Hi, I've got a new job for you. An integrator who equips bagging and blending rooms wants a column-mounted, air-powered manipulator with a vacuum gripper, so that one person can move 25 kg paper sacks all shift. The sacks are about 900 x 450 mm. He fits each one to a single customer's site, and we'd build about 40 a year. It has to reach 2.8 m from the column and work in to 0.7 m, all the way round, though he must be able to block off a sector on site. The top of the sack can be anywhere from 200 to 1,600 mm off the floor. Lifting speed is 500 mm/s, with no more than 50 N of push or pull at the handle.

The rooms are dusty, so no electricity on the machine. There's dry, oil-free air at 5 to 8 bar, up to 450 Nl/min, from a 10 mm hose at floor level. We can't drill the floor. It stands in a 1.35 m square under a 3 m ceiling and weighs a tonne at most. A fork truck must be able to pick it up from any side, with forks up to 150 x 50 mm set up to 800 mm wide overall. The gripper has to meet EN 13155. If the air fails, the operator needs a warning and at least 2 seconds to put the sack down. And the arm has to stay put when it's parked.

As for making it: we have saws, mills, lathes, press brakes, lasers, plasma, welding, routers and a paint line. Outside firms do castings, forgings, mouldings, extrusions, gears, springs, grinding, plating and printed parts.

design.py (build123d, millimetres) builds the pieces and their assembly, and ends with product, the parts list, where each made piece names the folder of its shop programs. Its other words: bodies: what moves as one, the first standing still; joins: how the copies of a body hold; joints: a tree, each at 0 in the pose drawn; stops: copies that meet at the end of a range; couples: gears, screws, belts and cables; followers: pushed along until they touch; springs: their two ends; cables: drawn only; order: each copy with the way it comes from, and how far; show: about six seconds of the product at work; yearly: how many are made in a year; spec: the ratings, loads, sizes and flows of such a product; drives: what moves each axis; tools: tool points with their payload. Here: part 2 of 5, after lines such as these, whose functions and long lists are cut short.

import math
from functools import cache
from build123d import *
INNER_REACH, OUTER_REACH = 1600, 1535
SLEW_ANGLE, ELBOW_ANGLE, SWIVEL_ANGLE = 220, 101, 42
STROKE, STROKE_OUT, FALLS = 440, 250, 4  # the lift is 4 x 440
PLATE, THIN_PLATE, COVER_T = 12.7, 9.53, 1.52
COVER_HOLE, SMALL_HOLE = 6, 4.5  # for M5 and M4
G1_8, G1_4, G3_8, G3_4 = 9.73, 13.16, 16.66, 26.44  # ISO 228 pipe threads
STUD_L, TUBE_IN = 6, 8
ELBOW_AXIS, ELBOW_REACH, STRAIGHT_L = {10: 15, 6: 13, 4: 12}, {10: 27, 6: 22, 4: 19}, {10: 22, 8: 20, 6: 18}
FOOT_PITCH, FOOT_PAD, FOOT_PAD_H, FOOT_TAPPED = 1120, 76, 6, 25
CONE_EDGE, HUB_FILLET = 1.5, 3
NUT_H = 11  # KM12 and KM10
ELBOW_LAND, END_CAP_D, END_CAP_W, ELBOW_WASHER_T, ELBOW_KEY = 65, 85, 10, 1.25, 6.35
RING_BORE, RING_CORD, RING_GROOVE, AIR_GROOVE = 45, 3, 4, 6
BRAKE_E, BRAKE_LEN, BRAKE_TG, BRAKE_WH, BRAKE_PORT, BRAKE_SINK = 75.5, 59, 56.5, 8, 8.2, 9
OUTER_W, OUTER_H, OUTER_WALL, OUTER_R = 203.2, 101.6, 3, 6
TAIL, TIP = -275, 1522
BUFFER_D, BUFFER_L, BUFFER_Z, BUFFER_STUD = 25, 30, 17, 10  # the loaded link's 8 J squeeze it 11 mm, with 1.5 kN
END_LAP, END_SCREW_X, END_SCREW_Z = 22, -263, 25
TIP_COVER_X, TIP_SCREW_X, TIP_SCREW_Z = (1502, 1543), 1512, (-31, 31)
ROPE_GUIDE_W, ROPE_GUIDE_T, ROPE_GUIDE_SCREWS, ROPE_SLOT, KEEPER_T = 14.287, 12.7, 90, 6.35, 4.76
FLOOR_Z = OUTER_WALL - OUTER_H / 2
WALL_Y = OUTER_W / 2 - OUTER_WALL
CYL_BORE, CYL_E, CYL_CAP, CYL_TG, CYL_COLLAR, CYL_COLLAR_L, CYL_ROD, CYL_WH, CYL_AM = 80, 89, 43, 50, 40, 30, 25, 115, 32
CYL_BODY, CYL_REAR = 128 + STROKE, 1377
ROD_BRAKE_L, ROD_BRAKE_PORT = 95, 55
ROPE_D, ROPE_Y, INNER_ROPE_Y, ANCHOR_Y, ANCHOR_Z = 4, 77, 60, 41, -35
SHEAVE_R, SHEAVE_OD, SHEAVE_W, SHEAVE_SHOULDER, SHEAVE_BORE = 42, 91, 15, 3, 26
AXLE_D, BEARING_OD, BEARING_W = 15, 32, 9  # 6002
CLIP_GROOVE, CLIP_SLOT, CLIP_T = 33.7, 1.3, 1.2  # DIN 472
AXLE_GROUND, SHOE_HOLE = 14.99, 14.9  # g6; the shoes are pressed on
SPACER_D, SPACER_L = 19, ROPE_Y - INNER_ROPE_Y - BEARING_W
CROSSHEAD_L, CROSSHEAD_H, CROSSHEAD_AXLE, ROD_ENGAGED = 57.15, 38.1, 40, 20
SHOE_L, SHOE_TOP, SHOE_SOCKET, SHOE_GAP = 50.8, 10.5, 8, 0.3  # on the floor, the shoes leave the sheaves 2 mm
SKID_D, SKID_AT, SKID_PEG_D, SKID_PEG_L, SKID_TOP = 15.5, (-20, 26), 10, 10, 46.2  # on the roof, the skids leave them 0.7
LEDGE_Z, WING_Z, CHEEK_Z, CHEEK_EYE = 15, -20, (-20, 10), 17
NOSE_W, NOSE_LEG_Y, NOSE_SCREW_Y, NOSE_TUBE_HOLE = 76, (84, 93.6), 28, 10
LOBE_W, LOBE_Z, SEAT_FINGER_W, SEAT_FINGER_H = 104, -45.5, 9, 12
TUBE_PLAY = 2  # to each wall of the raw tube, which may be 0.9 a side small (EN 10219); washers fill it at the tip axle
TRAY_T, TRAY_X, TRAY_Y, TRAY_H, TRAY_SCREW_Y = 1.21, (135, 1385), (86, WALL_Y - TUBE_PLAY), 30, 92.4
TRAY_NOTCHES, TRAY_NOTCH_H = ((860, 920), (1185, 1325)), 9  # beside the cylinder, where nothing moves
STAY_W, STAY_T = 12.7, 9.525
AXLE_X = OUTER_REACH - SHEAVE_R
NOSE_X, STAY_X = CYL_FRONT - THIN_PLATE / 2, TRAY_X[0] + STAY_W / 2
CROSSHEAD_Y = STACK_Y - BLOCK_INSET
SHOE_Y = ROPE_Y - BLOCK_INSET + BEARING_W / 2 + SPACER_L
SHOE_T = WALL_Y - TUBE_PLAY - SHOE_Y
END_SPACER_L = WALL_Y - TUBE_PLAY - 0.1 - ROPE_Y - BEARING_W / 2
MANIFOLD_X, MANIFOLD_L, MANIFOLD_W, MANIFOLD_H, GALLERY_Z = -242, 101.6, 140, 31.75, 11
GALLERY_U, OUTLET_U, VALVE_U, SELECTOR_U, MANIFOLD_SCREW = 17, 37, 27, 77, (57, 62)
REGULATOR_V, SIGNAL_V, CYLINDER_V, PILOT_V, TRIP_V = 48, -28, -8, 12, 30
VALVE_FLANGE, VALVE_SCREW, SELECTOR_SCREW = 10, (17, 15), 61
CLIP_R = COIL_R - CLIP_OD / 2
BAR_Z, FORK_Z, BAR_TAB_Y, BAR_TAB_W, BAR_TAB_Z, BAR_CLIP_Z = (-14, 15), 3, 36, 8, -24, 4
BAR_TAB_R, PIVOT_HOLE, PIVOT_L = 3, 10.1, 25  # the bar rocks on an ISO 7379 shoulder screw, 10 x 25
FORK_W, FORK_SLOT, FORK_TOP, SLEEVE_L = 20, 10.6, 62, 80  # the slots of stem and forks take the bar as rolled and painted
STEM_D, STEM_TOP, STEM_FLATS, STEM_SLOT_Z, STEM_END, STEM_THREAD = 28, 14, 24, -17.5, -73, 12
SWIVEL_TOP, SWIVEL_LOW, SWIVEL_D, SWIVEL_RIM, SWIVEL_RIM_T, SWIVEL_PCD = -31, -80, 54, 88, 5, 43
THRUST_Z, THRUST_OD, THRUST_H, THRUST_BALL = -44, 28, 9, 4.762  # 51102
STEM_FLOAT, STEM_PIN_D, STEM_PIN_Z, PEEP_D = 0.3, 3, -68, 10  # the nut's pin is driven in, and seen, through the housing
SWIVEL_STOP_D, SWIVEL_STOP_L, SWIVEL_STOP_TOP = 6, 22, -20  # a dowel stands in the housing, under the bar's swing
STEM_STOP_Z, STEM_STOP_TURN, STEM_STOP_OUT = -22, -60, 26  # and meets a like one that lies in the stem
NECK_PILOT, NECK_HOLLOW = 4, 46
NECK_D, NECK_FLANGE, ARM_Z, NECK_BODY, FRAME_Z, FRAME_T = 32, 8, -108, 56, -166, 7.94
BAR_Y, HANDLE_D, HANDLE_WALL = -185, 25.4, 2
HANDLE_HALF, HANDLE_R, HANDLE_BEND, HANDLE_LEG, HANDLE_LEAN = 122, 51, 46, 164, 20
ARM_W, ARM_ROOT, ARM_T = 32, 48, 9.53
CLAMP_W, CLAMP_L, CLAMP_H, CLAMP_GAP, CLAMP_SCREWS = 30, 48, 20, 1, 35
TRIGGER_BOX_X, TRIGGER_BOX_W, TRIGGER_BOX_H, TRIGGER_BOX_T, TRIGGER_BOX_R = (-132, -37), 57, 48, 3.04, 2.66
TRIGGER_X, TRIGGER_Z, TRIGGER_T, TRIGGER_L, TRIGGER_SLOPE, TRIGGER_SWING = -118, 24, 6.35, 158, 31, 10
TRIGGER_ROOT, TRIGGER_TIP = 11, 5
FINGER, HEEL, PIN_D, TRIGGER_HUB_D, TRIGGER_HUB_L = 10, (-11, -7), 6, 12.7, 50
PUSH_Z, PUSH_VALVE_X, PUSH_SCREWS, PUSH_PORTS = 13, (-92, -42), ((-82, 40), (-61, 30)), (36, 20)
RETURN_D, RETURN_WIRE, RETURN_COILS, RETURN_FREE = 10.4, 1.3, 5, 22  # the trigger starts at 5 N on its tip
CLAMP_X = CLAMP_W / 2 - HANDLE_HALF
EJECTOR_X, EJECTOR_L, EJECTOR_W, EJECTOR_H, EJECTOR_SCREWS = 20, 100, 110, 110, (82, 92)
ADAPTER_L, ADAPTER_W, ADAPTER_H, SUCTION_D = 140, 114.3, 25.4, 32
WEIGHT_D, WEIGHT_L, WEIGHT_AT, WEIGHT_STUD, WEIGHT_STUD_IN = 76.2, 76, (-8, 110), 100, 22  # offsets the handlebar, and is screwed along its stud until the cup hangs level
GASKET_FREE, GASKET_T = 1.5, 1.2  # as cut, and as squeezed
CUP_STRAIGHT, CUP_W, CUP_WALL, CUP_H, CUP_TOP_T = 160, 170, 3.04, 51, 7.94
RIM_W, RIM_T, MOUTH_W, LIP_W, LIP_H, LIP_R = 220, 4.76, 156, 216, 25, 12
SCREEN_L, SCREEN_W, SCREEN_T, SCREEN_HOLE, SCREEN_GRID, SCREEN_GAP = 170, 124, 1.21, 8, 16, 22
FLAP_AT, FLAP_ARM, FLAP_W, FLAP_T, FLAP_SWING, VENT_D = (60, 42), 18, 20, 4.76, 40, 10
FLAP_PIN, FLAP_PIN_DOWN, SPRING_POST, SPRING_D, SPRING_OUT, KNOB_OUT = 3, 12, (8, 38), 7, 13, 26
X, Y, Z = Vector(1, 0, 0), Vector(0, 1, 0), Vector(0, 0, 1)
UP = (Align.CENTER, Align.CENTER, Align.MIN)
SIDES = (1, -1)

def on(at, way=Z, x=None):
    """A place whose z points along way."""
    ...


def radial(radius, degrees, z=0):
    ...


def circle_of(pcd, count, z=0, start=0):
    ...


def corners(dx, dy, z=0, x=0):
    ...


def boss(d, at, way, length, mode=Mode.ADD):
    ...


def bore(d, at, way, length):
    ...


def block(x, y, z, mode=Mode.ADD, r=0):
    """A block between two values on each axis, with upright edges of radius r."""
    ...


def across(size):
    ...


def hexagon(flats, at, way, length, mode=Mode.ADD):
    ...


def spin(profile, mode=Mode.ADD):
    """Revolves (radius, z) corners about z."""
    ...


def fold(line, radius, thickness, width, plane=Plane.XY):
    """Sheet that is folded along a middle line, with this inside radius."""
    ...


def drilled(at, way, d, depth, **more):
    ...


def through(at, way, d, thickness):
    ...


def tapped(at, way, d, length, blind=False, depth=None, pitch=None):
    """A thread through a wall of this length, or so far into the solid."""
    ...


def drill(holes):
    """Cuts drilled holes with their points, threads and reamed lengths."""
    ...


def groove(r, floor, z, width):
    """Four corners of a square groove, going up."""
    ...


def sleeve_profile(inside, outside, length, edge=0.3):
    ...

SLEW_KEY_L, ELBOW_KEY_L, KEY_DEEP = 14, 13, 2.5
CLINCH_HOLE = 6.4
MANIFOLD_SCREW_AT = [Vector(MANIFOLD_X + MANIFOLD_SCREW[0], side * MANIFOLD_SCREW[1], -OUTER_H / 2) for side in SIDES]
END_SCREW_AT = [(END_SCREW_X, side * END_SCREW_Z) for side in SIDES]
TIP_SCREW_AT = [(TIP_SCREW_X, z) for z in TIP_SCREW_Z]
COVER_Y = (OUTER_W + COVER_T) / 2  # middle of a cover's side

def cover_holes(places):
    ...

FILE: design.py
def end_cover_line():
    back = TAIL - 1.5 * COVER_T
    return [(TAIL + END_LAP, COVER_Y), (back, COVER_Y), (back, -COVER_Y), (TAIL + END_LAP, -COVER_Y)]


def make_end_cover():
    with BuildPart() as cover:
        fold(end_cover_line(), COVER_T, COVER_T, OUTER_H, Plane.XY.offset(-OUTER_H / 2))
        cover_holes(END_SCREW_AT)
    return cover.part


TIP_FACE = TIP_COVER_X[1] + COVER_T / 2
TIP_LID_W, TIP_LID_Z = OUTER_W - 4 * COVER_T, OUTER_H / 2 + 2.5 * COVER_T
GUIDE_SCREW_AT = [(side * ROPE_GUIDE_SCREWS, (ROPE_GUIDE_T - OUTER_H) / 2 + 1) for side in SIDES]


def tip_cover_lines():
    """The middle lines of the two sides, and of the lid."""
    return [(TIP_COVER_X[0], COVER_Y), (TIP_FACE, COVER_Y), (TIP_FACE, -COVER_Y), (TIP_COVER_X[0], -COVER_Y)], [(TIP_FACE, 0), (TIP_FACE, TIP_LID_Z), (TIP_COVER_X[0], TIP_LID_Z)]


def make_tip_cover():
    sides, lid = tip_cover_lines()
    with BuildPart() as cover:
        fold(sides, COVER_T, COVER_T, OUTER_H, Plane.XY.offset(-OUTER_H / 2))
        fold(lid, COVER_T, COVER_T, TIP_LID_W, Plane.XZ.offset(-TIP_LID_W / 2))
        cover_holes(TIP_SCREW_AT)
        for y, z in GUIDE_SCREW_AT:
            bore(SMALL_HOLE, (TIP_COVER_X[1], y, z), X, COVER_T)
    return cover.part


ROPE_GUIDE_L = OUTER_W - 2 * COVER_T - 1
ROPE_GUIDE_X = TIP_COVER_X[1] - KEEPER_T - ROPE_GUIDE_W / 2
ROPE_GUIDE_HOLES = [tapped((ROPE_GUIDE_W / 2, side * ROPE_GUIDE_SCREWS, 1), -X, 4, ROPE_GUIDE_W) for side in SIDES]


def make_rope_guide():
    """Its slots are open, so that ropes go in with their terminals on; the keeper closes them."""
    with BuildPart() as guide:
        Box(ROPE_GUIDE_W, ROPE_GUIDE_L, ROPE_GUIDE_T)
        with BuildSketch():
            with Locations(*[(OUTER_REACH - ROPE_GUIDE_X + ROPE_GUIDE_W / 2, side * ROPE_Y) for side in SIDES]):
                SlotCenterToCenter(ROPE_GUIDE_W, ROPE_SLOT)
        extrude(amount=ROPE_GUIDE_T, both=True, mode=Mode.SUBTRACT)
        drill(ROPE_GUIDE_HOLES)
    return guide.part


def make_rope_keeper():
    with BuildPart() as keeper:
        Box(ROPE_GUIDE_L, ROPE_GUIDE_T, KEEPER_T, align=UP)
        for side in SIDES:
            bore(SMALL_HOLE, (side * ROPE_GUIDE_SCREWS, 1, 0), Z, KEEPER_T)
    return keeper.part


# ---------------------------------------------------------------- lift unit

def cylinder_plate(thickness, *fields):
    """A plate on the cylinder's end, with a wing to each wall on which a hose tray lies; each field runs between two values across and up, on both sides."""
    with BuildSketch() as plan:
        for (inner, outer), (low, top) in (((0, TRAY_Y[1]), (WING_Z, LEDGE_Z)), *fields):
            with Locations(*[(side * (inner + outer) / 2, (low + top) / 2) for side in SIDES]):
                Rectangle(outer - inner, top - low)
        fillet(plan.vertices(), 1.4)
        Circle(CYL_COLLAR / 2 + 0.15, mode=Mode.SUBTRACT)
    extrude(plan.sketch, thickness)


BULKHEAD_HOLES = [*(through(at, -Z, 11, PLATE) for at in corners(CYL_TG, CYL_TG, PLATE)), *(through((side * ANCHOR_Y, ANCHOR_Z, PLATE), -Z, 9, PLATE) for side in SIDES)]


def make_bulkhead():
    """The trays' ends slide between its fingers and the link's walls. The anchors lie under the cheeks and inboard of the sheaves, where a socket reaches their nuts from the tip."""
    finger = TRAY_Y[0] - 0.5
    with BuildPart() as plate:
        cylinder_plate(PLATE, ((0, CYL_E / 2 + 1), (0, CYL_E / 2)), ((0, LOBE_W / 2), (LOBE_Z, 0)), ((finger - SEAT_FINGER_W, finger), (0, LEDGE_Z + SEAT_FINGER_H)))
        drill(BULKHEAD_HOLES)
    return plate.part


NOSE_TOP = -FLOOR_Z - TUBE_PLAY
NOSE_HOLES = [*(tapped((side * TRAY_SCREW_Y, LEDGE_Z, THIN_PLATE / 2), -Y, 4, 9, True) for side in SIDES), *(through(at, -Z, 11, THIN_PLATE) for at in corners(CYL_TG, CYL_TG, THIN_PLATE)),
              through((CYL_E / 2 + ELBOW_AXIS[4], 0, THIN_PLATE), -Z, NOSE_TUBE_HOLE, THIN_PLATE)]


def make_nose_plate():
    """It stands on the link's floor, as the shoes do. Two set screws in the roof press it down, and find its edge though the cylinder be 3 mm long or short."""
    with BuildPart() as plate:
        cylinder_plate(THIN_PLATE, ((0, NOSE_W / 2), (-NOSE_W / 2, NOSE_TOP)), (NOSE_LEG_Y, (FLOOR_Z, 0)))
        drill(NOSE_HOLES)
    return plate.part


def tray_holes(side):
    return [through((x, side * TRAY_SCREW_Y, TRAY_T), -Z, SMALL_HOLE, TRAY_T) for x in (STAY_X, NOSE_X)]


def tray_line(side):
    wall = side * (TRAY_Y[0] + TRAY_T / 2)
    return [(wall, TRAY_H), (wall, TRAY_T / 2), (side * TRAY_Y[1], TRAY_T / 2)]


def tray(side, notches=()):
    """Keeps the hoses off the moving sheaves and ropes."""
    fold(tray_line(side), TRAY_T, TRAY_T, TRAY_X[1] - TRAY_X[0], Plane.YZ.offset(TRAY_X[0]))
    for notch in notches:
        block(notch, across(OUTER_W), (TRAY_NOTCH_H, TRAY_H), Mode.SUBTRACT)
    drill(tray_holes(side))


def make_hose_tray():
    with BuildPart() as angle:
        tray(-1)
    return angle.part


def make_feed_tray():
    with BuildPart() as angle:
        tray(1, TRAY_NOTCHES)
    return angle.part


STAY_HOLES = [tapped((0, side * TRAY_SCREW_Y, 0), -Z, 4, STAY_T) for side in SIDES]


def make_tray_stay():
    """Holds the trays' rear ends apart, behind the block's travel: neither comes inward further than the other has room to its wall."""
    with BuildPart() as stay:
        block(across(STAY_W), across(2 * TRAY_Y[1]), (-STAY_T, 0))
        drill(STAY_HOLES)
    return stay.part


CHEEK_HOLES = [drilled((0, 0, THIN_PLATE), -Z, 14.5, THIN_PLATE + 8, ream=AXLE_D)]


def make_cheek():
    with BuildPart() as cheek:
        with BuildSketch():
            root = CYL_REAR + PLATE - AXLE_X
            Polygon((root, CHEEK_Z[0]), (0, -CHEEK_EYE), (0, CHEEK_Z[1]), (root, CHEEK_Z[1]), align=None)
            Circle(CHEEK_EYE)
        extrude(amount=THIN_PLATE)
        drill(CHEEK_HOLES)
    return cheek.part


TIP_AXLE_L, BLOCK_AXLE_L = 2 * (WALL_Y - TUBE_PLAY), 2 * (SHOE_Y + SHOE_SOCKET) - 0.4
TIP_AXLE_HOLES = [tapped((0, 0, side * TIP_AXLE_L / 2), -side * Z, 8, 18, True) for side in SIDES]


def axle_profile(length):
    r, end = AXLE_GROUND / 2, length / 2
    return [(0, -end), (r - 0.8, -end), (r, 0.8 - end), (r, end - 0.8), (r - 0.8, end), (0, end)]


def make_tip_axle():
    with BuildPart() as axle:
        spin(axle_profile(TIP_AXLE_L))
        drill(TIP_AXLE_HOLES)
    return axle.part


def make_block_axle():
    with BuildPart() as axle:
        spin(axle_profile(BLOCK_AXLE_L))
    return axle.part


SKID_HOLES = [drilled((SKID_AT[0], side * SKID_AT[1], CROSSHEAD_H / 2), -Z, SKID_PEG_D - 0.2, CROSSHEAD_H + 6, ream=SKID_PEG_D) for side in SIDES]
CROSSHEAD_HOLES = [tapped((0, 0, 0), -X, 20, ROD_ENGAGED + 3, True, pitch=1.5), drilled((-CROSSHEAD_AXLE, CROSSHEAD_Y, 0), -Y, 14.5, 2 * CROSSHEAD_Y + 8, ream=AXLE_D),
                   tapped((-CROSSHEAD_AXLE, 0, CROSSHEAD_H / 2), -Z, 6, CROSSHEAD_H / 2 - 5, True, CROSSHEAD_H / 2 + 1), *SKID_HOLES]


def make_crosshead():
    with BuildPart() as head:
        block((-CROSSHEAD_L, 0), across(2 * CROSSHEAD_Y), across(CROSSHEAD_H))
        drill(CROSSHEAD_HOLES)
    return head.part


def skid_profile():
    """Its shoulder lies on z = 0."""
    peg, r, top = SKID_PEG_D / 2 + 0.045, SKID_D / 2, SKID_TOP - CROSSHEAD_H / 2
    return [(0, -SKID_PEG_L), (peg - 0.8, -SKID_PEG_L), (peg, 0.8 - SKID_PEG_L), (peg, 0), (r, 0), (r, top - 2), (r - 2, top), (0, top)]


def make_roof_skid():
    with BuildPart() as skid:
        spin(skid_profile())
    return skid.part


def shoe_outline():
    low = FLOOR_Z + SHOE_GAP
    return [(-SHOE_L / 2, low), (SHOE_L / 2, low), (SHOE_L / 2, SHOE_TOP), (-SHOE_L / 2, SHOE_TOP)]


SHOE_EDGE = 3


def make_shoe():
    """It guides the block on the link's floor and wall, and lands well before a sheave could."""
    with BuildPart() as shoe:
        with BuildSketch() as plan:
            Polygon(*shoe_outline(), align=None)
            fillet(plan.vertices(), 5)
        extrude(amount=SHOE_T)
        chamfer(shoe.faces().sort_by(Axis.Z)[-1].edges(), SHOE_EDGE)  # clears the tube's corner
        bore(SHOE_HOLE, (0, 0, 0), Z, SHOE_SOCKET)
    return shoe.part


ROPE_GROOVE_R, ROPE_GROOVE_FLARE = 2.15, 20


def sheave_profile():
    out, seat, half = SHEAVE_OD / 2, BEARING_OD / 2 - 0.01, SHEAVE_W / 2
    return [(SHEAVE_BORE / 2, -half), (out - 0.5, -half), (out, 0.5 - half), (out, half - 0.5), (out - 0.5, half), (seat + 0.3, half), (seat, half - 0.3),
            *groove(seat, CLIP_GROOVE / 2, (BEARING_W + CLIP_SLOT) / 2, CLIP_SLOT)[::-1][:3], (seat, BEARING_W / 2), (seat, SHEAVE_SHOULDER - half), (SHEAVE_BORE / 2, SHEAVE_SHOULDER - half)]


def make_sheave():
    middle = SHEAVE_R - ROPE_D / 2 + ROPE_GROOVE_R
    touch = Vector(middle, 0) + radial(ROPE_GROOVE_R, 90 + ROPE_GROOVE_FLARE)
    mouth = touch + radial(8, ROPE_GROOVE_FLARE)
    with BuildPart() as sheave:
        spin(sheave_profile())
        with BuildSketch(Plane.XZ):
            with BuildLine():
                ThreePointArc(touch, (middle - ROPE_GROOVE_R, 0), (touch.X, -touch.Y))
                Polyline(touch, mouth, (mouth.X, -mouth.Y), (touch.X, -touch.Y))
            make_face()
        revolve(axis=Axis.Z, mode=Mode.SUBTRACT)
    return sheave.part


def spacer_profile(length):
    return sleeve_profile(AXLE_D + 0.5, SPACER_D, length, 0.2)


def make_spacer():
    with BuildPart() as spacer:
        spin(spacer_profile(SPACER_L))
    return spacer.part


def make_end_spacer():
    with BuildPart() as spacer:
        spin(spacer_profile(END_SPACER_L))
    return spacer.part


PLUGGED = (-REGULATOR_V, PILOT_V, REGULATOR_V)
REGULATOR_PORTS = [(GALLERY_U - VALVE_U, 0), (OUTLET_U - VALVE_U, 0)]
AMPLIFIER_PORTS = [(GALLERY_U - VALVE_U, 0), (OUTLET_U - VALVE_U, CYLINDER_V), (OUTLET_U - VALVE_U, PILOT_V)]
SELECTOR_PORTS = [(0, v) for v in (*PLUGGED, SIGNAL_V)]
VALVE_SCREW_AT = [*((VALVE_U - side * VALVE_SCREW[0], v + side * VALVE_SCREW[1]) for v in (-REGULATOR_V, 0, REGULATOR_V) for side in SIDES), *((SELECTOR_U, side * SELECTOR_SCREW) for side in SIDES)]
MANIFOLD_HOLES = [
    *(tapped((GALLERY_U, side * MANIFOLD_W / 2, GALLERY_Z), -side * Y, G1_4, 10, True, MANIFOLD_W / 2 + 5 + side * 25) for side in SIDES),  # supply gallery
    *(tapped((MANIFOLD_L, v, GALLERY_Z), -X, thread, 10, True, round(MANIFOLD_L - u + 6))
      for v, thread, u in (*((v, G1_8, OUTLET_U) for v in PLUGGED), (SIGNAL_V, G1_8, SELECTOR_U), (CYLINDER_V, G1_4, OUTLET_U), (TRIP_V, G1_8, GALLERY_U + 3))),
    *(drilled((u0 + u, v0 + v, MANIFOLD_H), -Z, 5, round(MANIFOLD_H - GALLERY_Z + 1)) for u0, v0, ports in ((VALVE_U, -REGULATOR_V, REGULATOR_PORTS), (VALVE_U, REGULATOR_V, REGULATOR_PORTS), (VALVE_U, 0, AMPLIFIER_PORTS), (SELECTOR_U, 0, SELECTOR_PORTS)) for u, v in ports),
    *(tapped((u, v, MANIFOLD_H), -Z, 4, 8, True) for u, v in VALVE_SCREW_AT),
    *(tapped((at.X - MANIFOLD_X, at.Y, 0), Z, 6, 12, True) for at in MANIFOLD_SCREW_AT)]


def make_manifold():
    with BuildPart() as manifold:
        block((0, MANIFOLD_L), across(MANIFOLD_W), (0, MANIFOLD_H))
        drill(MANIFOLD_HOLES)
    return manifold.part


# ---------------------------------------------------------------- hanger and tool frame

HANGER_BAR_HOLES = [tapped((CLIP_R, BAR_CLIP_Z, THIN_PLATE / 2), -X, 5, 10, True), through((0, 0, THIN_PLATE), -Z, PIVOT_HOLE, THIN_PLATE)]


def make_hanger_bar():
    with BuildPart() as bar:
        with BuildSketch() as plan:
            with Locations((0, sum(BAR_Z) / 2)):
                Rectangle(2 * CLIP_R, BAR_Z[1] - BAR_Z[0])
            with Locations(*[(side * BAR_TAB_Y, BAR_TAB_Z) for side in SIDES]):  # one lands on the swivel's rim once the bar has rocked 11.6 deg
                Rectangle(BAR_TAB_W, -BAR_TAB_Z, align=(Align.CENTER, Align.MIN))
            fillet(plan.vertices(), BAR_TAB_R)
            with Locations(*[(side * ROPE_Y, FORK_Z) for side in SIDES]):
                Circle(4.25, mode=Mode.SUBTRACT)
        extrude(amount=THIN_PLATE)
        drill(HANGER_BAR_HOLES)
    return bar.part


STEM_SHOULDER = THRUST_Z - THRUST_H  # the nut clamps its washer here with 15 N m, and leaves the bearings their float


def stem_profile():
    head, seat, thread = STEM_D / 2, AXLE_D / 2 + 0.005, STEM_THREAD / 2
    return [(0, STEM_END), (thread - 1.2, STEM_END), (thread, STEM_END + 1.2), *groove(thread, thread - 1.2, STEM_SHOULDER - 1.5, 3)[:3], (seat - 0.3, STEM_SHOULDER), (seat, STEM_SHOULDER + 0.3), (seat, SWIVEL_TOP + STEM_FLOAT),
            (9.5, SWIVEL_TOP + STEM_FLOAT), (9.5, SWIVEL_TOP + 1), (head - 0.5, SWIVEL_TOP + 1), (head, SWIVEL_TOP + 1.5), (head, STEM_TOP - 1), (head - 1, STEM_TOP), (0, STEM_TOP)]


STEM_STOP_WAY = radial(1, STEM_STOP_TURN)
STEM_HOLES = [through((STEM_FLATS / 2, 0, 0), -X, PIVOT_HOLE, STEM_FLATS), through(radial(STEM_THREAD / 2, SWIVEL_ANGLE, STEM_PIN_Z), -radial(1, SWIVEL_ANGLE), STEM_PIN_D, STEM_THREAD),
              drilled(radial(STEM_D / 2, STEM_STOP_TURN, STEM_STOP_Z), -STEM_STOP_WAY, SWIVEL_STOP_D - 0.2, 14, ream=SWIVEL_STOP_D - 0.02)]


def make_stem():
    with BuildPart() as stem:
        spin(stem_profile())
        block(across(FORK_SLOT), across(2 * STEM_D), (STEM_SLOT_Z, STEM_TOP), Mode.SUBTRACT)
        for x in ((STEM_FLATS / 2, STEM_D), (-STEM_D, -STEM_FLATS / 2)):
            block(x, across(2 * STEM_D), (-STEM_TOP, STEM_TOP), Mode.SUBTRACT)
        drill(STEM_HOLES)
    return stem.part


def swivel_profile():
    out, rim, seat, top, low = SWIVEL_D / 2, SWIVEL_RIM / 2, BEARING_OD / 2 - 0.005, SWIVEL_TOP, SWIVEL_LOW
    return [(NECK_D / 2 + 0.5, low), (out - 0.5, low), (out, low + 0.5), (out, top - SWIVEL_RIM_T), (rim - 0.5, top - SWIVEL_RIM_T), (rim, top - SWIVEL_RIM_T + 0.5), (rim, top - 0.5), (rim - 0.5, top),
            (seat + 0.5, top), (seat, top - 0.5), (seat, top - BEARING_W), (11.5, top - BEARING_W), (11.5, THRUST_Z), (THRUST_OD / 2, THRUST_Z), (THRUST_OD / 2, THRUST_Z - 3), (NECK_D / 2, THRUST_Z - 5), (NECK_D / 2, low + 0.5)]


SWIVEL_HOLES = [*(through(at, -Z, 5.5, SWIVEL_TOP - SWIVEL_LOW) for at in circle_of(SWIVEL_PCD, 4, SWIVEL_TOP, 45)), through((SWIVEL_D / 2, 0, STEM_PIN_Z), -X, PEEP_D, (SWIVEL_D - NECK_D) / 2 + 1),
                drilled((SWIVEL_PCD / 2, 0, SWIVEL_TOP), -Z, SWIVEL_STOP_D - 0.2, 15, ream=SWIVEL_STOP_D - 0.02)]


def make_swivel_housing():
    with BuildPart() as housing:
        spin(swivel_profile())
        drill(SWIVEL_HOLES)
    return housing.part


def neck_profile():
    pilot, flange, body, under = NECK_D / 2 - 0.03, SWIVEL_D / 2, NECK_BODY / 2, SWIVEL_LOW - NECK_FLANGE
    return [(body - 8, FRAME_Z), (body, FRAME_Z), (body, ARM_Z), (NECK_D / 2 - 1, ARM_Z), (NECK_D / 2 - 1, under), (flange, under), (flange, SWIVEL_LOW - 0.5), (flange - 0.5, SWIVEL_LOW), (pilot, SWIVEL_LOW),
            (pilot, SWIVEL_LOW + NECK_PILOT - 0.5), (pilot - 0.5, SWIVEL_LOW + NECK_PILOT), (0, SWIVEL_LOW + NECK_PILOT), (0, FRAME_Z + NECK_HOLLOW), (body - 8, FRAME_Z + NECK_HOLLOW)]


NECK_HOLES = [tapped(at, -Z, 5, NECK_FLANGE) for at in circle_of(SWIVEL_PCD, 4, SWIVEL_LOW, 45)]


def make_neck():
    with BuildPart() as neck:
        spin(neck_profile())
        drill(NECK_HOLES)
    return neck.part


def ejector_holes(thickness):
    for at in corners(*EJECTOR_SCREWS, x=EJECTOR_X):
        bore(6.6, at, Z, thickness)


def make_frame_plate():
    with BuildPart() as plate:
        block((EJECTOR_X - EJECTOR_L / 2 - 5, EJECTOR_X + EJECTOR_L / 2 - 0.5), across(EJECTOR_W + 2), (0, FRAME_T), r=6)
        bore(10, (0, 0, 0), Z, FRAME_T)  # vents the neck
        ejector_holes(FRAME_T)
    return plate.part


ARM_HOLES = [through((0, BAR_Y + side * CLAMP_SCREWS / 2, ARM_T), -Z, 6.6, ARM_T) for side in SIDES]


def make_handle_arm():
    with BuildPart() as arm:
        with BuildSketch() as plan:
            half = [(ARM_ROOT / 2, 0), (ARM_ROOT / 2, -24), (ARM_W / 2, -38), (ARM_W / 2, BAR_Y - CLAMP_L / 2 - 3)]
            Polygon(*[(-x, y) for x, y in half], *half[::-1], align=None)
            fillet(plan.vertices(), 3)
            Circle(NECK_D / 2 - 0.8, mode=Mode.SUBTRACT)
        extrude(amount=ARM_T)
        drill(ARM_HOLES)
    return arm.part


def handle_points():
    """On the right side: the start of the bend, its end, and the end of the tube."""
    start = Vector(HANDLE_HALF, 0)
    end = start - Y * HANDLE_R + radial(HANDLE_R, 90 - HANDLE_BEND)
    return start, end, end + radial(HANDLE_LEG, -HANDLE_BEND)


def make_handlebar():
    tip = handle_points()[2]
    knee = HANDLE_HALF + HANDLE_R * math.tan(math.radians(HANDLE_BEND / 2))
    with BuildPart() as bar:
        with BuildLine() as path:
            FilletPolyline((-tip.X, tip.Y), (-knee, 0), (knee, 0), (tip.X, tip.Y), radius=HANDLE_R)
        with BuildSketch(Plane(origin=path.line @ 0, z_dir=path.line % 0)):
            Circle(HANDLE_D / 2)
            Circle(HANDLE_D / 2 - HANDLE_WALL, mode=Mode.SUBTRACT)
        sweep()
    return bar.part


RISER_HOLES = [through((0, side * CLAMP_SCREWS / 2, THIN_PLATE), -Z, 6.6, THIN_PLATE) for side in SIDES]


def make_clamp_riser():
    with BuildPart() as riser:
        block((TRIGGER_BOX_X[0] - CLAMP_X, CLAMP_W / 2), across(CLAMP_L), (0, THIN_PLATE), r=2)  # it backs the box's floor under the trigger's heel
        drill(RISER_HOLES)
    return riser.part


def trigger_box_line():
    half = (TRIGGER_BOX_W - TRIGGER_BOX_T) / 2
    return [(-half, TRIGGER_BOX_H), (-half, TRIGGER_BOX_T / 2), (half, TRIGGER_BOX_T / 2), (half, TRIGGER_BOX_H)]


TRIGGER_BOX_HOLES = [through((TRIGGER_X, -TRIGGER_BOX_W / 2, TRIGGER_Z), Y, PIN_D + 0.1, TRIGGER_BOX_W), *(through((CLAMP_X, side * CLAMP_SCREWS / 2, TRIGGER_BOX_T), -Z, 6.6, TRIGGER_BOX_T) for side in SIDES)]


def make_trigger_box():
    with BuildPart() as box:
        fold(trigger_box_line(), TRIGGER_BOX_R, TRIGGER_BOX_T, TRIGGER_BOX_X[1] - TRIGGER_BOX_X[0], Plane.YZ.offset(TRIGGER_BOX_X[0]))
        for x, z in PUSH_SCREWS:
            bore(SMALL_HOLE, (x, -TRIGGER_BOX_W / 2, z), Y, TRIGGER_BOX_T)
        drill(TRIGGER_BOX_HOLES)
    return box.part


TRIGGER_HUB_HOLES = [through((0, 0, TRIGGER_HUB_L / 2), -Z, PIN_D + 0.1, TRIGGER_HUB_L)]


def make_trigger_hub():
    """It spans the box, so that the pin is only sheared."""
    with BuildPart() as hub:
        Cylinder(TRIGGER_HUB_D / 2, TRIGGER_HUB_L)
        drill(TRIGGER_HUB_HOLES)
    return hub.part


def make_trigger():
    """The toe stands on the box's floor at rest, the heel when it is pressed."""
    floor = TRIGGER_BOX_T - TRIGGER_Z
    heel = [Vector(x, floor).rotate(Axis.Z, -TRIGGER_SWING) for x in HEEL]
    tip, side = radial(TRIGGER_L - TRIGGER_TIP / 2, 180 + TRIGGER_SLOPE) + Y * 2, radial(0.5, 90 + TRIGGER_SLOPE)
    with BuildPart() as trigger:
        with BuildSketch():
            Circle(FINGER)
            Polygon((-FINGER, 0), *heel, (FINGER - 3, floor), (FINGER, floor), (FINGER, 0), align=None)
            Polygon(Y * 2 + side * TRIGGER_ROOT, tip + side * TRIGGER_TIP, tip - side * TRIGGER_TIP, Y * 2 - side * TRIGGER_ROOT, align=None)
            with Locations(tip):
                Circle(TRIGGER_TIP / 2)
            Circle(TRIGGER_HUB_D / 2 + 0.15, mode=Mode.SUBTRACT)
        extrude(amount=TRIGGER_T)
    return trigger.part


RETURN_L = PUSH_VALVE_X[0] - TRIGGER_X - FINGER


def make_trigger_spring():
    with BuildPart() as spring:
        Cylinder(RETURN_D / 2, RETURN_L, align=UP)
        Cylinder(RETURN_D / 2 - RETURN_WIRE, RETURN_L, align=UP, mode=Mode.SUBTRACT)
    return spring.part


WEIGHT_HOLES = [tapped((0, 0, 0), Z, 16, 40, True)]


def make_counterweight():
    with BuildPart() as weight:
        spin(weight_profile())
        drill(WEIGHT_HOLES)
    return weight.part


def weight_profile():
    r = WEIGHT_D / 2 - 0.6
    return [(0, 0), (r - 2, 0), (r, 2), (r, WEIGHT_L - 2), (r - 2, WEIGHT_L), (0, WEIGHT_L)]


# ---------------------------------------------------------------- cup

ADAPTER_HOLES = [drilled((EJECTOR_X, 0, ADAPTER_H), -Z, SUCTION_D, ADAPTER_H + 2, angle=180), *(through(at, -Z, 6.6, ADAPTER_H) for at in corners(*EJECTOR_SCREWS, ADAPTER_H, EJECTOR_X)),
                 tapped((WEIGHT_AT[0], ADAPTER_W / 2, ADAPTER_H / 2), -Y, 16, WEIGHT_STUD_IN + 3, True), tapped((ADAPTER_L / 2, 0, ADAPTER_H / 2), -X, G1_4, 10, True, ADAPTER_L / 2 - EJECTOR_X - 8)]


def make_adapter():
    with BuildPart() as adapter:
        Box(ADAPTER_L, ADAPTER_W, ADAPTER_H, align=UP)
        drill(ADAPTER_HOLES)
    return adapter.part


def make_gasket():
    with BuildPart() as gasket:
        block((EJECTOR_X - EJECTOR_L / 2, EJECTOR_X + EJECTOR_L / 2), across(EJECTOR_W), (0, GASKET_FREE), r=4)
        bore(SUCTION_D + 2, (EJECTOR_X, 0, 0), Z, GASKET_FREE)
        ejector_holes(GASKET_FREE)
    return gasket.part


def oval(width, mode=Mode.ADD):
    SlotCenterToCenter(CUP_STRAIGHT, width, mode=mode)


def make_cup_top():
    with BuildPart() as top:
        with BuildSketch():
            oval(CUP_W - 1)
        extrude(amount=CUP_TOP_T)
        bore(SUCTION_D, (EJECTOR_X, 0, 0), Z, CUP_TOP_T)
        ejector_holes(CUP_TOP_T)
    return top.part


def on_wall(x, z):
    return Vector(x, -CUP_W / 2, z)


FLAP_PIVOT, FLAP_STUD = on_wall(*FLAP_AT), on_wall(FLAP_AT[0], FLAP_AT[1] - FLAP_ARM)
FLAP_PIN_AT = [FLAP_PIVOT + Vector(side * (FLAP_W + FLAP_PIN) / 2, 0, -FLAP_PIN_DOWN).rotate(Axis.Y, -turn) for side, turn in ((-1, 0), (1, FLAP_SWING))]
CUP_WALL_HOLES = [tapped(FLAP_PIVOT, Y, 5, CUP_WALL), tapped(on_wall(*SPRING_POST), Y, 4, CUP_WALL), through(FLAP_STUD, Y, VENT_D, CUP_WALL),
                  *(drilled(at, Y, 2.8, CUP_WALL + 4, ream=FLAP_PIN - 0.02) for at in FLAP_PIN_AT)]
SEAM = 0.2


def make_cup_wall():
    with BuildPart() as wall:
        with BuildSketch():
            oval(CUP_W)
            oval(CUP_W - 2 * CUP_WALL, Mode.SUBTRACT)
        extrude(amount=CUP_H)
        block(across(SEAM), (0, CUP_W), (0, CUP_H), Mode.SUBTRACT)  # welded seam, at the back
        drill(CUP_WALL_HOLES)
    return wall.part


def make_cup_rim():
    with BuildPart() as rim:
        with BuildSketch():
            oval(RIM_W)
            oval(MOUTH_W, Mode.SUBTRACT)
        extrude(amount=RIM_T)
    return rim.part


def make_lip():
    with BuildPart() as lip:
        with BuildSketch():
            oval(LIP_W)
            oval(MOUTH_W, Mode.SUBTRACT)
        extrude(amount=LIP_H)
        fillet(lip.faces().sort_by(Axis.Z)[0].outer_wire().edges(), LIP_R)
    return lip.part


def make_screen():
    with BuildPart() as screen:
        with BuildSketch():
            with Locations((EJECTOR_X, 0)):
                RectangleRounded(SCREEN_L, SCREEN_W, 25)
                with GridLocations(SCREEN_GRID, SCREEN_GRID, 10, 5):
                    Circle(SCREEN_HOLE / 2, mode=Mode.SUBTRACT)
        extrude(amount=SCREEN_T)
        ejector_holes(SCREEN_T)
    return screen.part


FLAP_HOLES = [through((0, 0, FLAP_T), -Z, 5.1, FLAP_T), tapped((0, -FLAP_ARM, FLAP_T), -Z, 5, FLAP_T)]


def make_vent_flap():
    with BuildPart() as flap:
        with BuildSketch():
            with Locations((0, -FLAP_ARM / 2)):
                SlotCenterToCenter(FLAP_ARM, FLAP_W, rotation=90)
        extrude(amount=FLAP_T)
        drill(FLAP_HOLES)
    return flap.part


SPRING_ENDS = [on_wall(*SPRING_POST) - Y * SPRING_OUT, FLAP_STUD - Y * SPRING_OUT]
SPRING_WAY = (SPRING_ENDS[1] - SPRING_ENDS[0]).normalized()
SPRING_WIRE, SPRING_COILS, SPRING_FREE = 0.8, 36, 40
SPRING_L = round((SPRING_ENDS[1] - SPRING_ENDS[0]).length - 4.5, 1)


def make_flap_spring():
    with BuildPart() as spring:
        Cylinder(SPRING_D / 2, SPRING_L, align=UP)
        Cylinder(SPRING_D / 2 - SPRING_WIRE, SPRING_L, align=UP, mode=Mode.SUBTRACT)
    return spring.part


# ---------------------------------------------------------------- standard parts

def shank(d, length):
    spin([(0, 0), (d / 2, 0), (d / 2, 0.6 - length), (d / 2 - 0.6, -length), (0, -length)])


@cache
def cap_screw(d, length):
    """ISO 4762."""
    head, key = {4: (7, 3), 5: (8.5, 4), 6: (10, 5), 8: (13, 6), 10: (16, 8), 12: (18, 10)}[d]
    with BuildPart() as screw:
        shank(d, length)
        spin([(0, 0), (head / 2, 0), (head / 2, 0.9 * d), (head / 2 - 0.1 * d, d), (0, d)])
        hexagon(key, Z * d, -Z, 0.55 * d, Mode.SUBTRACT)
    return screw.part


@cache
def button_screw(d, length):
    """ISO 7380."""
    head, height, key = {4: (7.6, 2.2, 2.5), 5: (9.5, 2.75, 3), 8: (14, 4.4, 5)}[d]
    with BuildPart() as screw:
        shank(d, length)
        spin([(0, 0), (head / 2, 0), (head / 2, 0.15 * height), (0.45 * head, 0.4 * height), (0.22 * head, height), (0, height)])
        hexagon(key, Z * height, -Z, 0.6 * height, Mode.SUBTRACT)
    return screw.part


FLATS = {4: 7, 5: 8, 6: 10, 8: 13, 10: 16, 12: 18, 16: 24, 20: 30, 24: 36}


@cache
def hex_bolt(d, length):
    """ISO 4017."""
    with BuildPart() as bolt:
        shank(d, length)
        hexagon(FLATS[d], (0, 0, 0), Z, {8: 5.3, 12: 7.5, 24: 15}[d])
    return bolt.part


@cache
def nut(d, height, insert=0):
    """ISO 4032 and ISO 4035, and ISO 7040 with its insert."""
    with BuildPart() as body:
        hexagon(FLATS[d], (0, 0, 0), Z, height)
        if insert:
            spin([(0, height), (0.47 * FLATS[d], height), (0.4 * FLATS[d], height + insert), (0, height + insert)])
        bore(d, (0, 0, 0), Z, height + insert)
    return body.part


def shoulder_screw():
    """ISO 7379, 10 with M8."""
    with BuildPart() as screw:
        shank(8, PIVOT_L + 13)
        spin([(0, -PIVOT_L), (4.99, -PIVOT_L), (4.99, 0), (8, 0), (8, 6.2), (7.2, 7), (0, 7)])
        hexagon(5, Z * 7, -Z, 4.2, Mode.SUBTRACT)
    return screw.part


def castle_nut():
    """DIN 935, M12."""
    with BuildPart() as body:
        hexagon(FLATS[12], (0, 0, 0), Z, 10)
        boss(16, Z * 10, Z, 5)
        with PolarLocations(0, 3), Locations(Z * 10):
            Box(FLATS[12], 3.5, 5, align=UP, mode=Mode.SUBTRACT)
        bore(12, (0, 0, 0), Z, 15)
    return body.part

@cache
def rubber_buffer():
    with BuildPart() as buffer:
        shank(6, BUFFER_STUD)
        boss(BUFFER_D, (0, 0, 0), Z, BUFFER_L)
        fillet(buffer.edges().sort_by(Axis.Z)[-1], 2)
    return buffer.part


@cache
def clinch_nut():
    with BuildPart() as body:
        spin([(2.5, -0.9), (CLINCH_HOLE / 2, -0.9), (CLINCH_HOLE / 2, 0), (4.35, 0), (4.35, 2), (2.5, 2)])
    return body.part


@cache
def ring(inside, outside, height):
    with BuildPart() as body:
        boss(outside, (0, 0, 0), Z, height)
        bore(inside, (0, 0, 0), Z, height)
    return body.part


@cache
def rod(d, length):
    with BuildPart() as body:
        shank(d, length)
    return body.part


@cache
def set_screw(d, length):
    with BuildPart() as screw:
        shank(d, length)
        hexagon(round(d / 2), (0, 0, 0), -Z, 0.4 * length, Mode.SUBTRACT)
    return screw.part


@cache
def dowel(d, length):
    with BuildPart() as pin:
        spin([(0, 0), (d / 2 - 0.3, 0), (d / 2, 0.3), (d / 2, length - 0.3), (d / 2 - 0.3, length), (0, length)])
    return pin.part


PIN_GROOVE_Z = TRIGGER_BOX_W + 0.5


def clevis_pin():
    r = PIN_D / 2 - 0.02
    with BuildPart() as pin:
        spin([(0, -2), (4.5, -2), (5, -1.5), (5, 0), (r, 0), *groove(r, 2, PIN_GROOVE_Z, 0.75), (r, PIN_GROOVE_Z + 2), (r - 0.5, PIN_GROOVE_Z + 2.5), (0, PIN_GROOVE_Z + 2.5)])
    return pin.part


def e_clip():
    """DIN 6799 4."""
    with BuildPart() as clip:
        boss(9, (0, 0, 0), Z, 0.7)
        bore(4, (0, 0, 0), Z, 0.7)
        block((0, 5), across(3.3), (0, 0.7), Mode.SUBTRACT)
    return clip.part


@cache
def circlip():
    """DIN 472, 32 x 1.2."""
    out, lug = CLIP_GROOVE / 2, 5.4
    with BuildPart() as clip:
        with BuildSketch():
            Circle(out)
            with Locations((0, -0.6)):
                Circle(out - 2.6, mode=Mode.SUBTRACT)
            with Locations(*[radial(out - lug / 2 - 0.1, 270 + side * 24) for side in SIDES]):
                Circle(lug / 2)
                Circle(1.25, mode=Mode.SUBTRACT)
            Rectangle(6.6, out, align=(Align.CENTER, Align.MAX), mode=Mode.SUBTRACT)
        extrude(amount=CLIP_T)
    return clip.part


def apex_of(size):
    """Where the cones of a taper roller bearing meet; the cup's back lies on z = 0."""
    return 0.47 * size["t"] - (size["bore"] + size["od"]) / 4 / math.tan(math.radians(size["lean"]))


def bearing_cup(size):
    out, slope = size["od"] / 2, math.tan(math.radians(size["angle"]))
    with BuildPart() as cup:
        spin([(0.04 - apex_of(size) * slope, 0), (out - 1, 0), (out, 1), (out, size["cup"]), (0.04 + (size["cup"] - apex_of(size)) * slope, size["cup"])])
    return cup.part


def bearing_cone(size):
    width, inside, apex, lean = size["t"], size["bore"] / 2, apex_of(size), math.radians(size["lean"])
    taper, middle, long = math.radians(size["angle"]) - lean, (0.47 * width - apex) / math.cos(lean), 0.68 * width
    low, high = 0.13 * width, 0.81 * width
    r_low, r_high = ((z - apex) * math.tan(lean - taper) + 0.05 for z in (low, high))
    with BuildPart() as cone:
        spin([(inside, 0), (r_low + 1, 0), (r_low + 1, low), (r_low, low), (r_high, high), (r_high + 2.6, high), (r_high + 2.6, width), (inside + CONE_EDGE, width), (inside, width - CONE_EDGE)])
        with Locations(*[Rot(0, 0, 360 * k / size["rollers"]) * Pos(0, 0, apex) * Rot(0, size["lean"], 0) * Pos(0, 0, middle) for k in range(size["rollers"])]):
            Cone((middle - long / 2) * math.tan(taper), (middle + long / 2) * math.tan(taper), long)
    return cone.part


def shaft_seal(shaft, outside, width):
    """DIN 3760 A; its air side lies on z = 0."""
    r, room = shaft / 2, (outside - shaft) / 2
    case = [(0.93, 0), (1, 0.1), (1, 0.9), (0.93, 1), (0.76, 1), (0.72, 0.95), (0.72, 0.28)]
    lip = [(0.3, 0.28), (0.25, 0.42), (0.4, 0.6), (0.36, 0.88), (0.3, 0.95), (0.23, 0.95), (0, 0.72), (0.2, 0.28), (0.22, 0)]
    with BuildPart() as seal:
        spin([*((r + a * room, b * width) for a, b in case), *((r + a * width, b * width) for a, b in lip)])
    return seal.part


def end_cap():
    out = END_CAP_D / 2
    with BuildPart() as cap:
        spin([(0, 0), (out - 0.7, 0), (out, 0.7), (out, END_CAP_W - 0.7), (out - 0.7, END_CAP_W), (out - 2.5, END_CAP_W), (out - 2.5, 2), (0, 2)])
    return cap.part


def shaft_nut(size):
    """DIN 981."""
    out = size["bore"] / 2 + 10
    with BuildPart() as body:
        spin([(out - 10, 0), (out - 4, 0), (out, 2), (out, NUT_H), (out - 10, NUT_H)])
        with PolarLocations(out, 4):
            Box(6, 7, NUT_H, align=UP, mode=Mode.SUBTRACT)
    return body.part


def tab_washer(size, thickness, key):
    """DIN 5406; its inner tab lies in the shaft's slot."""
    r = size["bore"] / 2
    with BuildPart() as washer:
        with BuildSketch():
            Circle(r + 6)
            with PolarLocations(r + 7.5, 13):
                Rectangle(9, 6)
            Circle(r + 0.1, mode=Mode.SUBTRACT)
            with Locations((r, 0)):
                Rectangle(2 * KEY_DEEP - 0.6, key - 0.4)
        extrude(amount=thickness)
    return washer.part


@cache
def o_ring():
    with BuildPart() as seal:
        Torus((RING_BORE + RING_CORD) / 2, RING_CORD / 2)
    return seal.part


THRUST_PITCH = (THRUST_OD + AXLE_D) / 4


def thrust_washer(inside, outside):
    with BuildPart() as washer:
        Cylinder(outside / 2, (THRUST_H - 0.55 * THRUST_BALL) / 2, align=UP)
        Cylinder(inside / 2, THRUST_H, mode=Mode.SUBTRACT)
        fillet(washer.edges().filter_by(GeomType.CIRCLE).group_by(Axis.Z)[0], 0.3)
        with Locations((0, 0, THRUST_H / 2 + 0.02 * THRUST_BALL - 0.02)):
            Torus(THRUST_PITCH, 0.52 * THRUST_BALL, mode=Mode.SUBTRACT)
    return washer.part


def thrust_balls():
    with BuildPart() as cage:
        Cylinder(THRUST_PITCH + 0.58 * THRUST_BALL, 0.35 * THRUST_BALL)
        Cylinder(THRUST_PITCH - 0.58 * THRUST_BALL, THRUST_H, mode=Mode.SUBTRACT)
        with PolarLocations(THRUST_PITCH, 12):
            Sphere(THRUST_BALL / 2)
    return cage.part


def grease_nipple():
    """DIN 71412 A."""
    with BuildPart() as nipple:
        shank(6, 5.5)
        hexagon(7, (0, 0, 0), Z, 3)
        spin([(0, 3), (3, 3), (2.45, 4.4), (2.45, 5.8), (3.25, 6.8), (3.25, 7.9), (1.6, 10.5), (0, 10.5)])
    return nipple.part


def foot_pad():
    with BuildPart() as pad:
        spin([(0, 0), (FOOT_PAD / 2, 0), (FOOT_PAD / 2, FOOT_PAD_H - 2), (FOOT_PAD / 2 - 4, FOOT_PAD_H), (0, FOOT_PAD_H)])
    return pad.part


FOOT_STUD_TOP, FOOT_THREAD_Z = 132, 26


def foot_stud():
    with BuildPart() as stud:
        spin([(0, FOOT_PAD_H), (18, FOOT_PAD_H), (16, FOOT_PAD_H + 6), (10, FOOT_PAD_H + 10), (10, FOOT_STUD_TOP - 1.5), (8.5, FOOT_STUD_TOP), (0, FOOT_STUD_TOP)])
        for x in ((8.5, 11), (-11, -8.5)):
            block(x, across(22), (FOOT_PAD_H + 10, FOOT_THREAD_Z), Mode.SUBTRACT)
    return stud.part


# ---------------------------------------------------------------- air fittings, cylinders and valves, as sold

def stud(thread, flats, height):
    """The screwed foot of a fitting or valve: its hexagon seats on z = 0."""
    shank(thread, STUD_L)
    hexagon(flats, (0, 0, 0), Z, height)


def collet(tube, at, way, length):
    """A push-in socket whose mouth lies at length from at."""
    boss(tube + 6, at, way, length - 3)
    boss(tube + 3.5, at, way, length)
    bore(tube + 0.1, Vector(at) + way * length, -way, TUBE_IN + 2)
    bore(tube - 2, at, way, length)


@cache
def push_in(thread, tube):
    with BuildPart() as fitting:
        stud(thread, max(tube + 6.5, 13), 5)
        collet(tube, (0, 0, 0), Z, STRAIGHT_L[tube])
        bore(tube - 2, (0, 0, 0), -Z, STUD_L)
    return fitting.part


@cache
def push_in_elbow(thread, tube, ways=(1,)):
    """The tube goes in from +x; with two ways it is a tee."""
    axis = ELBOW_AXIS[tube]
    with BuildPart() as fitting:
        stud(thread, 16 if thread > G1_8 else 13, 4.5)
        block(across(tube + 6.4), across(tube + 6.4), (4.5, axis + tube / 2 + 3.2), r=3)
        for way in ways:
            collet(tube, Z * axis, X * way, ELBOW_REACH[tube])
        bore(max(tube - 3, 3), -Z * STUD_L, Z, STUD_L + axis + 1)
    return fitting.part


@cache
def muffler(thread, length):
    with BuildPart() as body:
        stud(thread, round(thread + 3), 4)
        spin([(0, 4), (thread / 2 + 1, 4), (thread / 2, length), (0, length)])
        bore(thread / 2, -Z * STUD_L, Z, STUD_L + length - 2)
    return body.part


def port(at, way, thread, depth=8):
    return tapped(at, way, thread, depth, True, depth + 4)


BRAKE_CYLINDER_HOLES = [tapped((0, -BRAKE_E / 2, BRAKE_PORT - BRAKE_LEN), Y, G1_8, 6.5, True, 9.5)]
BRAKE_ROD_HOLES = [tapped((0, 0, BRAKE_WH), -Z, 10, 16, True)]
BRAKE_PISTON_Z = (-43, -24)


@cache
def brake_cylinder():
    """Its front face lies on z = 0."""
    with BuildPart() as body:
        block(across(BRAKE_E), across(BRAKE_E), (-BRAKE_LEN, 0), r=8)
        bore(63, Z * BRAKE_PISTON_Z[0], Z, BRAKE_PISTON_Z[1] - BRAKE_PISTON_Z[0] + 10)
        bore(16.1, (0, 0, 0), -Z, 15)
        bore(3, (0, 3 - BRAKE_E / 2, BRAKE_PORT - BRAKE_LEN), Y, 17)
        bore(4, (0, 18 - BRAKE_E / 2, BRAKE_PORT - BRAKE_LEN - 2), Z, 12)
        for at in corners(BRAKE_TG, BRAKE_TG, -BRAKE_LEN):  # ISO 21287 through holes, for M6
            bore(6.8, at, Z, BRAKE_LEN)
            bore(11, at, Z, BRAKE_SINK)
        drill(BRAKE_CYLINDER_HOLES)
    return body.part


@cache
def brake_rod():
    with BuildPart() as body:
        low, high = BRAKE_PISTON_Z
        spin([(0, low), (31.45, low), (31.45, high), (8, high), (8, BRAKE_WH), (0, BRAKE_WH)])
        drill(BRAKE_ROD_HOLES)
    return body.part


CYL_PORT_Z = (-26, 26 - CYL_BODY)
CYL_PORTS = [port((0, CYL_E / 2, z), -Y, G3_8, 10) for z in CYL_PORT_Z]
CYL_GAUGE_PORT = port((0, -CYL_E / 2, CYL_PORT_Z[1]), Y, G1_8)
CYL_HOLES = [*(tapped(at, way, 10, 17, True) for z, way in ((0, -Z), (-CYL_BODY, Z)) for at in corners(CYL_TG, CYL_TG, z)), *CYL_PORTS, CYL_GAUGE_PORT]
PISTON_L = CYL_BODY - 2 * CYL_CAP - STROKE


def lift_cylinder():
    """Its front face lies on z = 0."""
    with BuildPart() as body:
        for z in (-CYL_CAP, -CYL_BODY):
            boss(CYL_E, Z * z, Z, CYL_CAP)
        for hole in (*CYL_PORTS, CYL_GAUGE_PORT):
            boss(25, hole["at"], Vector(hole["along"]), 6)
        boss(CYL_BORE + 6, -Z * CYL_BODY, Z, CYL_BODY)
        boss(CYL_COLLAR, -Z * (CYL_BODY + 4), Z, CYL_BODY + 4 + CYL_COLLAR_L)
        bore(CYL_BORE, -Z * CYL_CAP, -Z, CYL_BODY - 2 * CYL_CAP)
        bore(CYL_ROD + 0.1, Z * CYL_COLLAR_L, -Z, CYL_COLLAR_L + CYL_CAP)
        for z, way in zip(CYL_PORT_Z, (-Z, Z)):
            bore(8, (0, CYL_E / 2, z), -Y, 24)
            bore(9, Vector(0, 25, z) - way * 5, way, 25)
        bore(3, CYL_GAUGE_PORT["at"], Y, CYL_E / 2 + 25)
        drill(CYL_HOLES)
    return body.part


def lift_rod():
    """Its shoulder lies on z = 0; it is hardened, and longer by the brake."""
    back = CYL_CAP - CYL_BODY - CYL_WH
    with BuildPart() as body:
        spin([(0, back), (CYL_BORE / 2 - 0.05, back), (CYL_BORE / 2 - 0.05, back + PISTON_L), (CYL_ROD / 2, back + PISTON_L), (CYL_ROD / 2, 0), (10, 0), (10, CYL_AM - 1.5), (8.5, CYL_AM), (0, CYL_AM)])
        for x in ((11, 14), (-14, -11)):
            block(x, across(CYL_ROD), (-10, 0), Mode.SUBTRACT)
    return body.part


ROD_BRAKE_HOLES = [port((0, CYL_E / 2, ROD_BRAKE_PORT), -Y, G1_8)]


def rod_brake():
    """Its back lies on z = 0, centred on the cylinder's collar. Springs close its collet round the rod, so that it pushes nothing aside; air opens it."""
    with BuildPart() as body:
        spin([(0, 0), (CYL_E / 2, 0), (CYL_E / 2, ROD_BRAKE_L - 1), (CYL_E / 2 - 1, ROD_BRAKE_L), (0, ROD_BRAKE_L)])
        boss(18, ROD_BRAKE_HOLES[0]["at"], -Y, 6)
        bore(CYL_COLLAR + 0.05, (0, 0, 0), Z, CYL_COLLAR_L - THIN_PLATE + 1)
        bore(CYL_ROD + 0.3, (0, 0, 0), Z, ROD_BRAKE_L)
        for at in corners(CYL_TG, CYL_TG):
            bore(10.5, at, Z, ROD_BRAKE_L)
        drill(ROD_BRAKE_HOLES)
    return body.part


def quick_exhaust():
    """A push-in elbow whose cap lets the rod brake's air out on the spot, as soon as its line is vented."""
    with BuildPart() as valve:
        add(push_in_elbow(G1_8, 4))
        boss(9, Z * 17, Z, 9)
    return valve.part


OVERSPEED_REACH, BREATHER_D = 26, 6


def overspeed_valve():
    """The rod's side breathes through it. The rod brake's air passes along x, and is shut off and vented when the breather's drop reaches 1.2 kPa either way."""
    with BuildPart() as valve:
        stud(G3_8, 20, 5)
        spin([(0, 5), (12, 5), (12, 19), (17, 21), (17, 34), (15, 36), (0, 36)])
        for side in SIDES:
            collet(4, Z * ELBOW_AXIS[4] + X * side * 8, X * side, OVERSPEED_REACH - 8)
        bore(8, -Z * STUD_L, Z, STUD_L + 31)
        bore(BREATHER_D, Z * 27, Y, 17)
    return valve.part


def dial(d, z):
    """A sunk face that looks up, with its ticks and its hand."""
    bore(d, Z * z, -Z, 1.5)
    with BuildSketch(Plane.XY.offset(z - 1.5)) as ticks:
        with PolarLocations(0.42 * d, 11, -135, 270, endpoint=True):
            Rectangle(0.1 * d, 0.5)
    extrude(ticks.sketch, -0.3, mode=Mode.SUBTRACT)
    block((-0.1 * d, 0.35 * d), across(1), (z - 1.5, z - 0.7))


def cylinder_gauge():
    """Its dial looks along +x."""
    with BuildPart() as gauge:
        boss(23, -Z * 7, Z, 16)
        dial(20, 9)
    with BuildPart() as body:
        stud(G1_8, 13, 9)
        add(on(Z * 20, X, Z) * gauge.part)
    return body.part


def overload_valve():
    with BuildPart() as valve:
        stud(G1_8, 13, 8)
        spin([(0, 8), (6, 8), (6, 27), (4, 30), (0, 30)])
        bore(4, -Z * STUD_L, Z, STUD_L + 6)
    return valve.part


TRIP_MOUTHS = [Vector(22, 0, z) for z in (20, 34)]


def trip_valve():
    """Supply comes up its stud, and goes on to both 4 mm tubes only while it is above the set pressure."""
    with BuildPart() as valve:
        stud(G1_8, 14, 6)
        spin([(0, 6), (9, 6), (9, 43), (6, 46), (6, 52), (0, 52)])
        for mouth in TRIP_MOUTHS:
            collet(4, Z * mouth.Z, X, mouth.X)
        bore(3, -Z * STUD_L, Z, STUD_L + TRIP_MOUTHS[1].Z + 2)
    return valve.part


BLOCKING_MOUTHS = {8: 15, 4: 31}  # tube, and its height
BLEED_AT, BLEED_STROKE = Vector(0, 16, 23), 2


def blocking_valve():
    with BuildPart() as valve:
        stud(G3_8, 20, 5)
        boss(22, Z * 5, Z, 33)
        for tube, z in BLOCKING_MOUTHS.items():
            collet(tube, Z * z, X, 28)
        boss(11, BLEED_AT, -Y, 8)
        bore(4.06, BLEED_AT, -Y, KNOB_STEM + BLEED_STROKE)
        bore(7, -Z * STUD_L, Z, STUD_L + 17)
    return valve.part
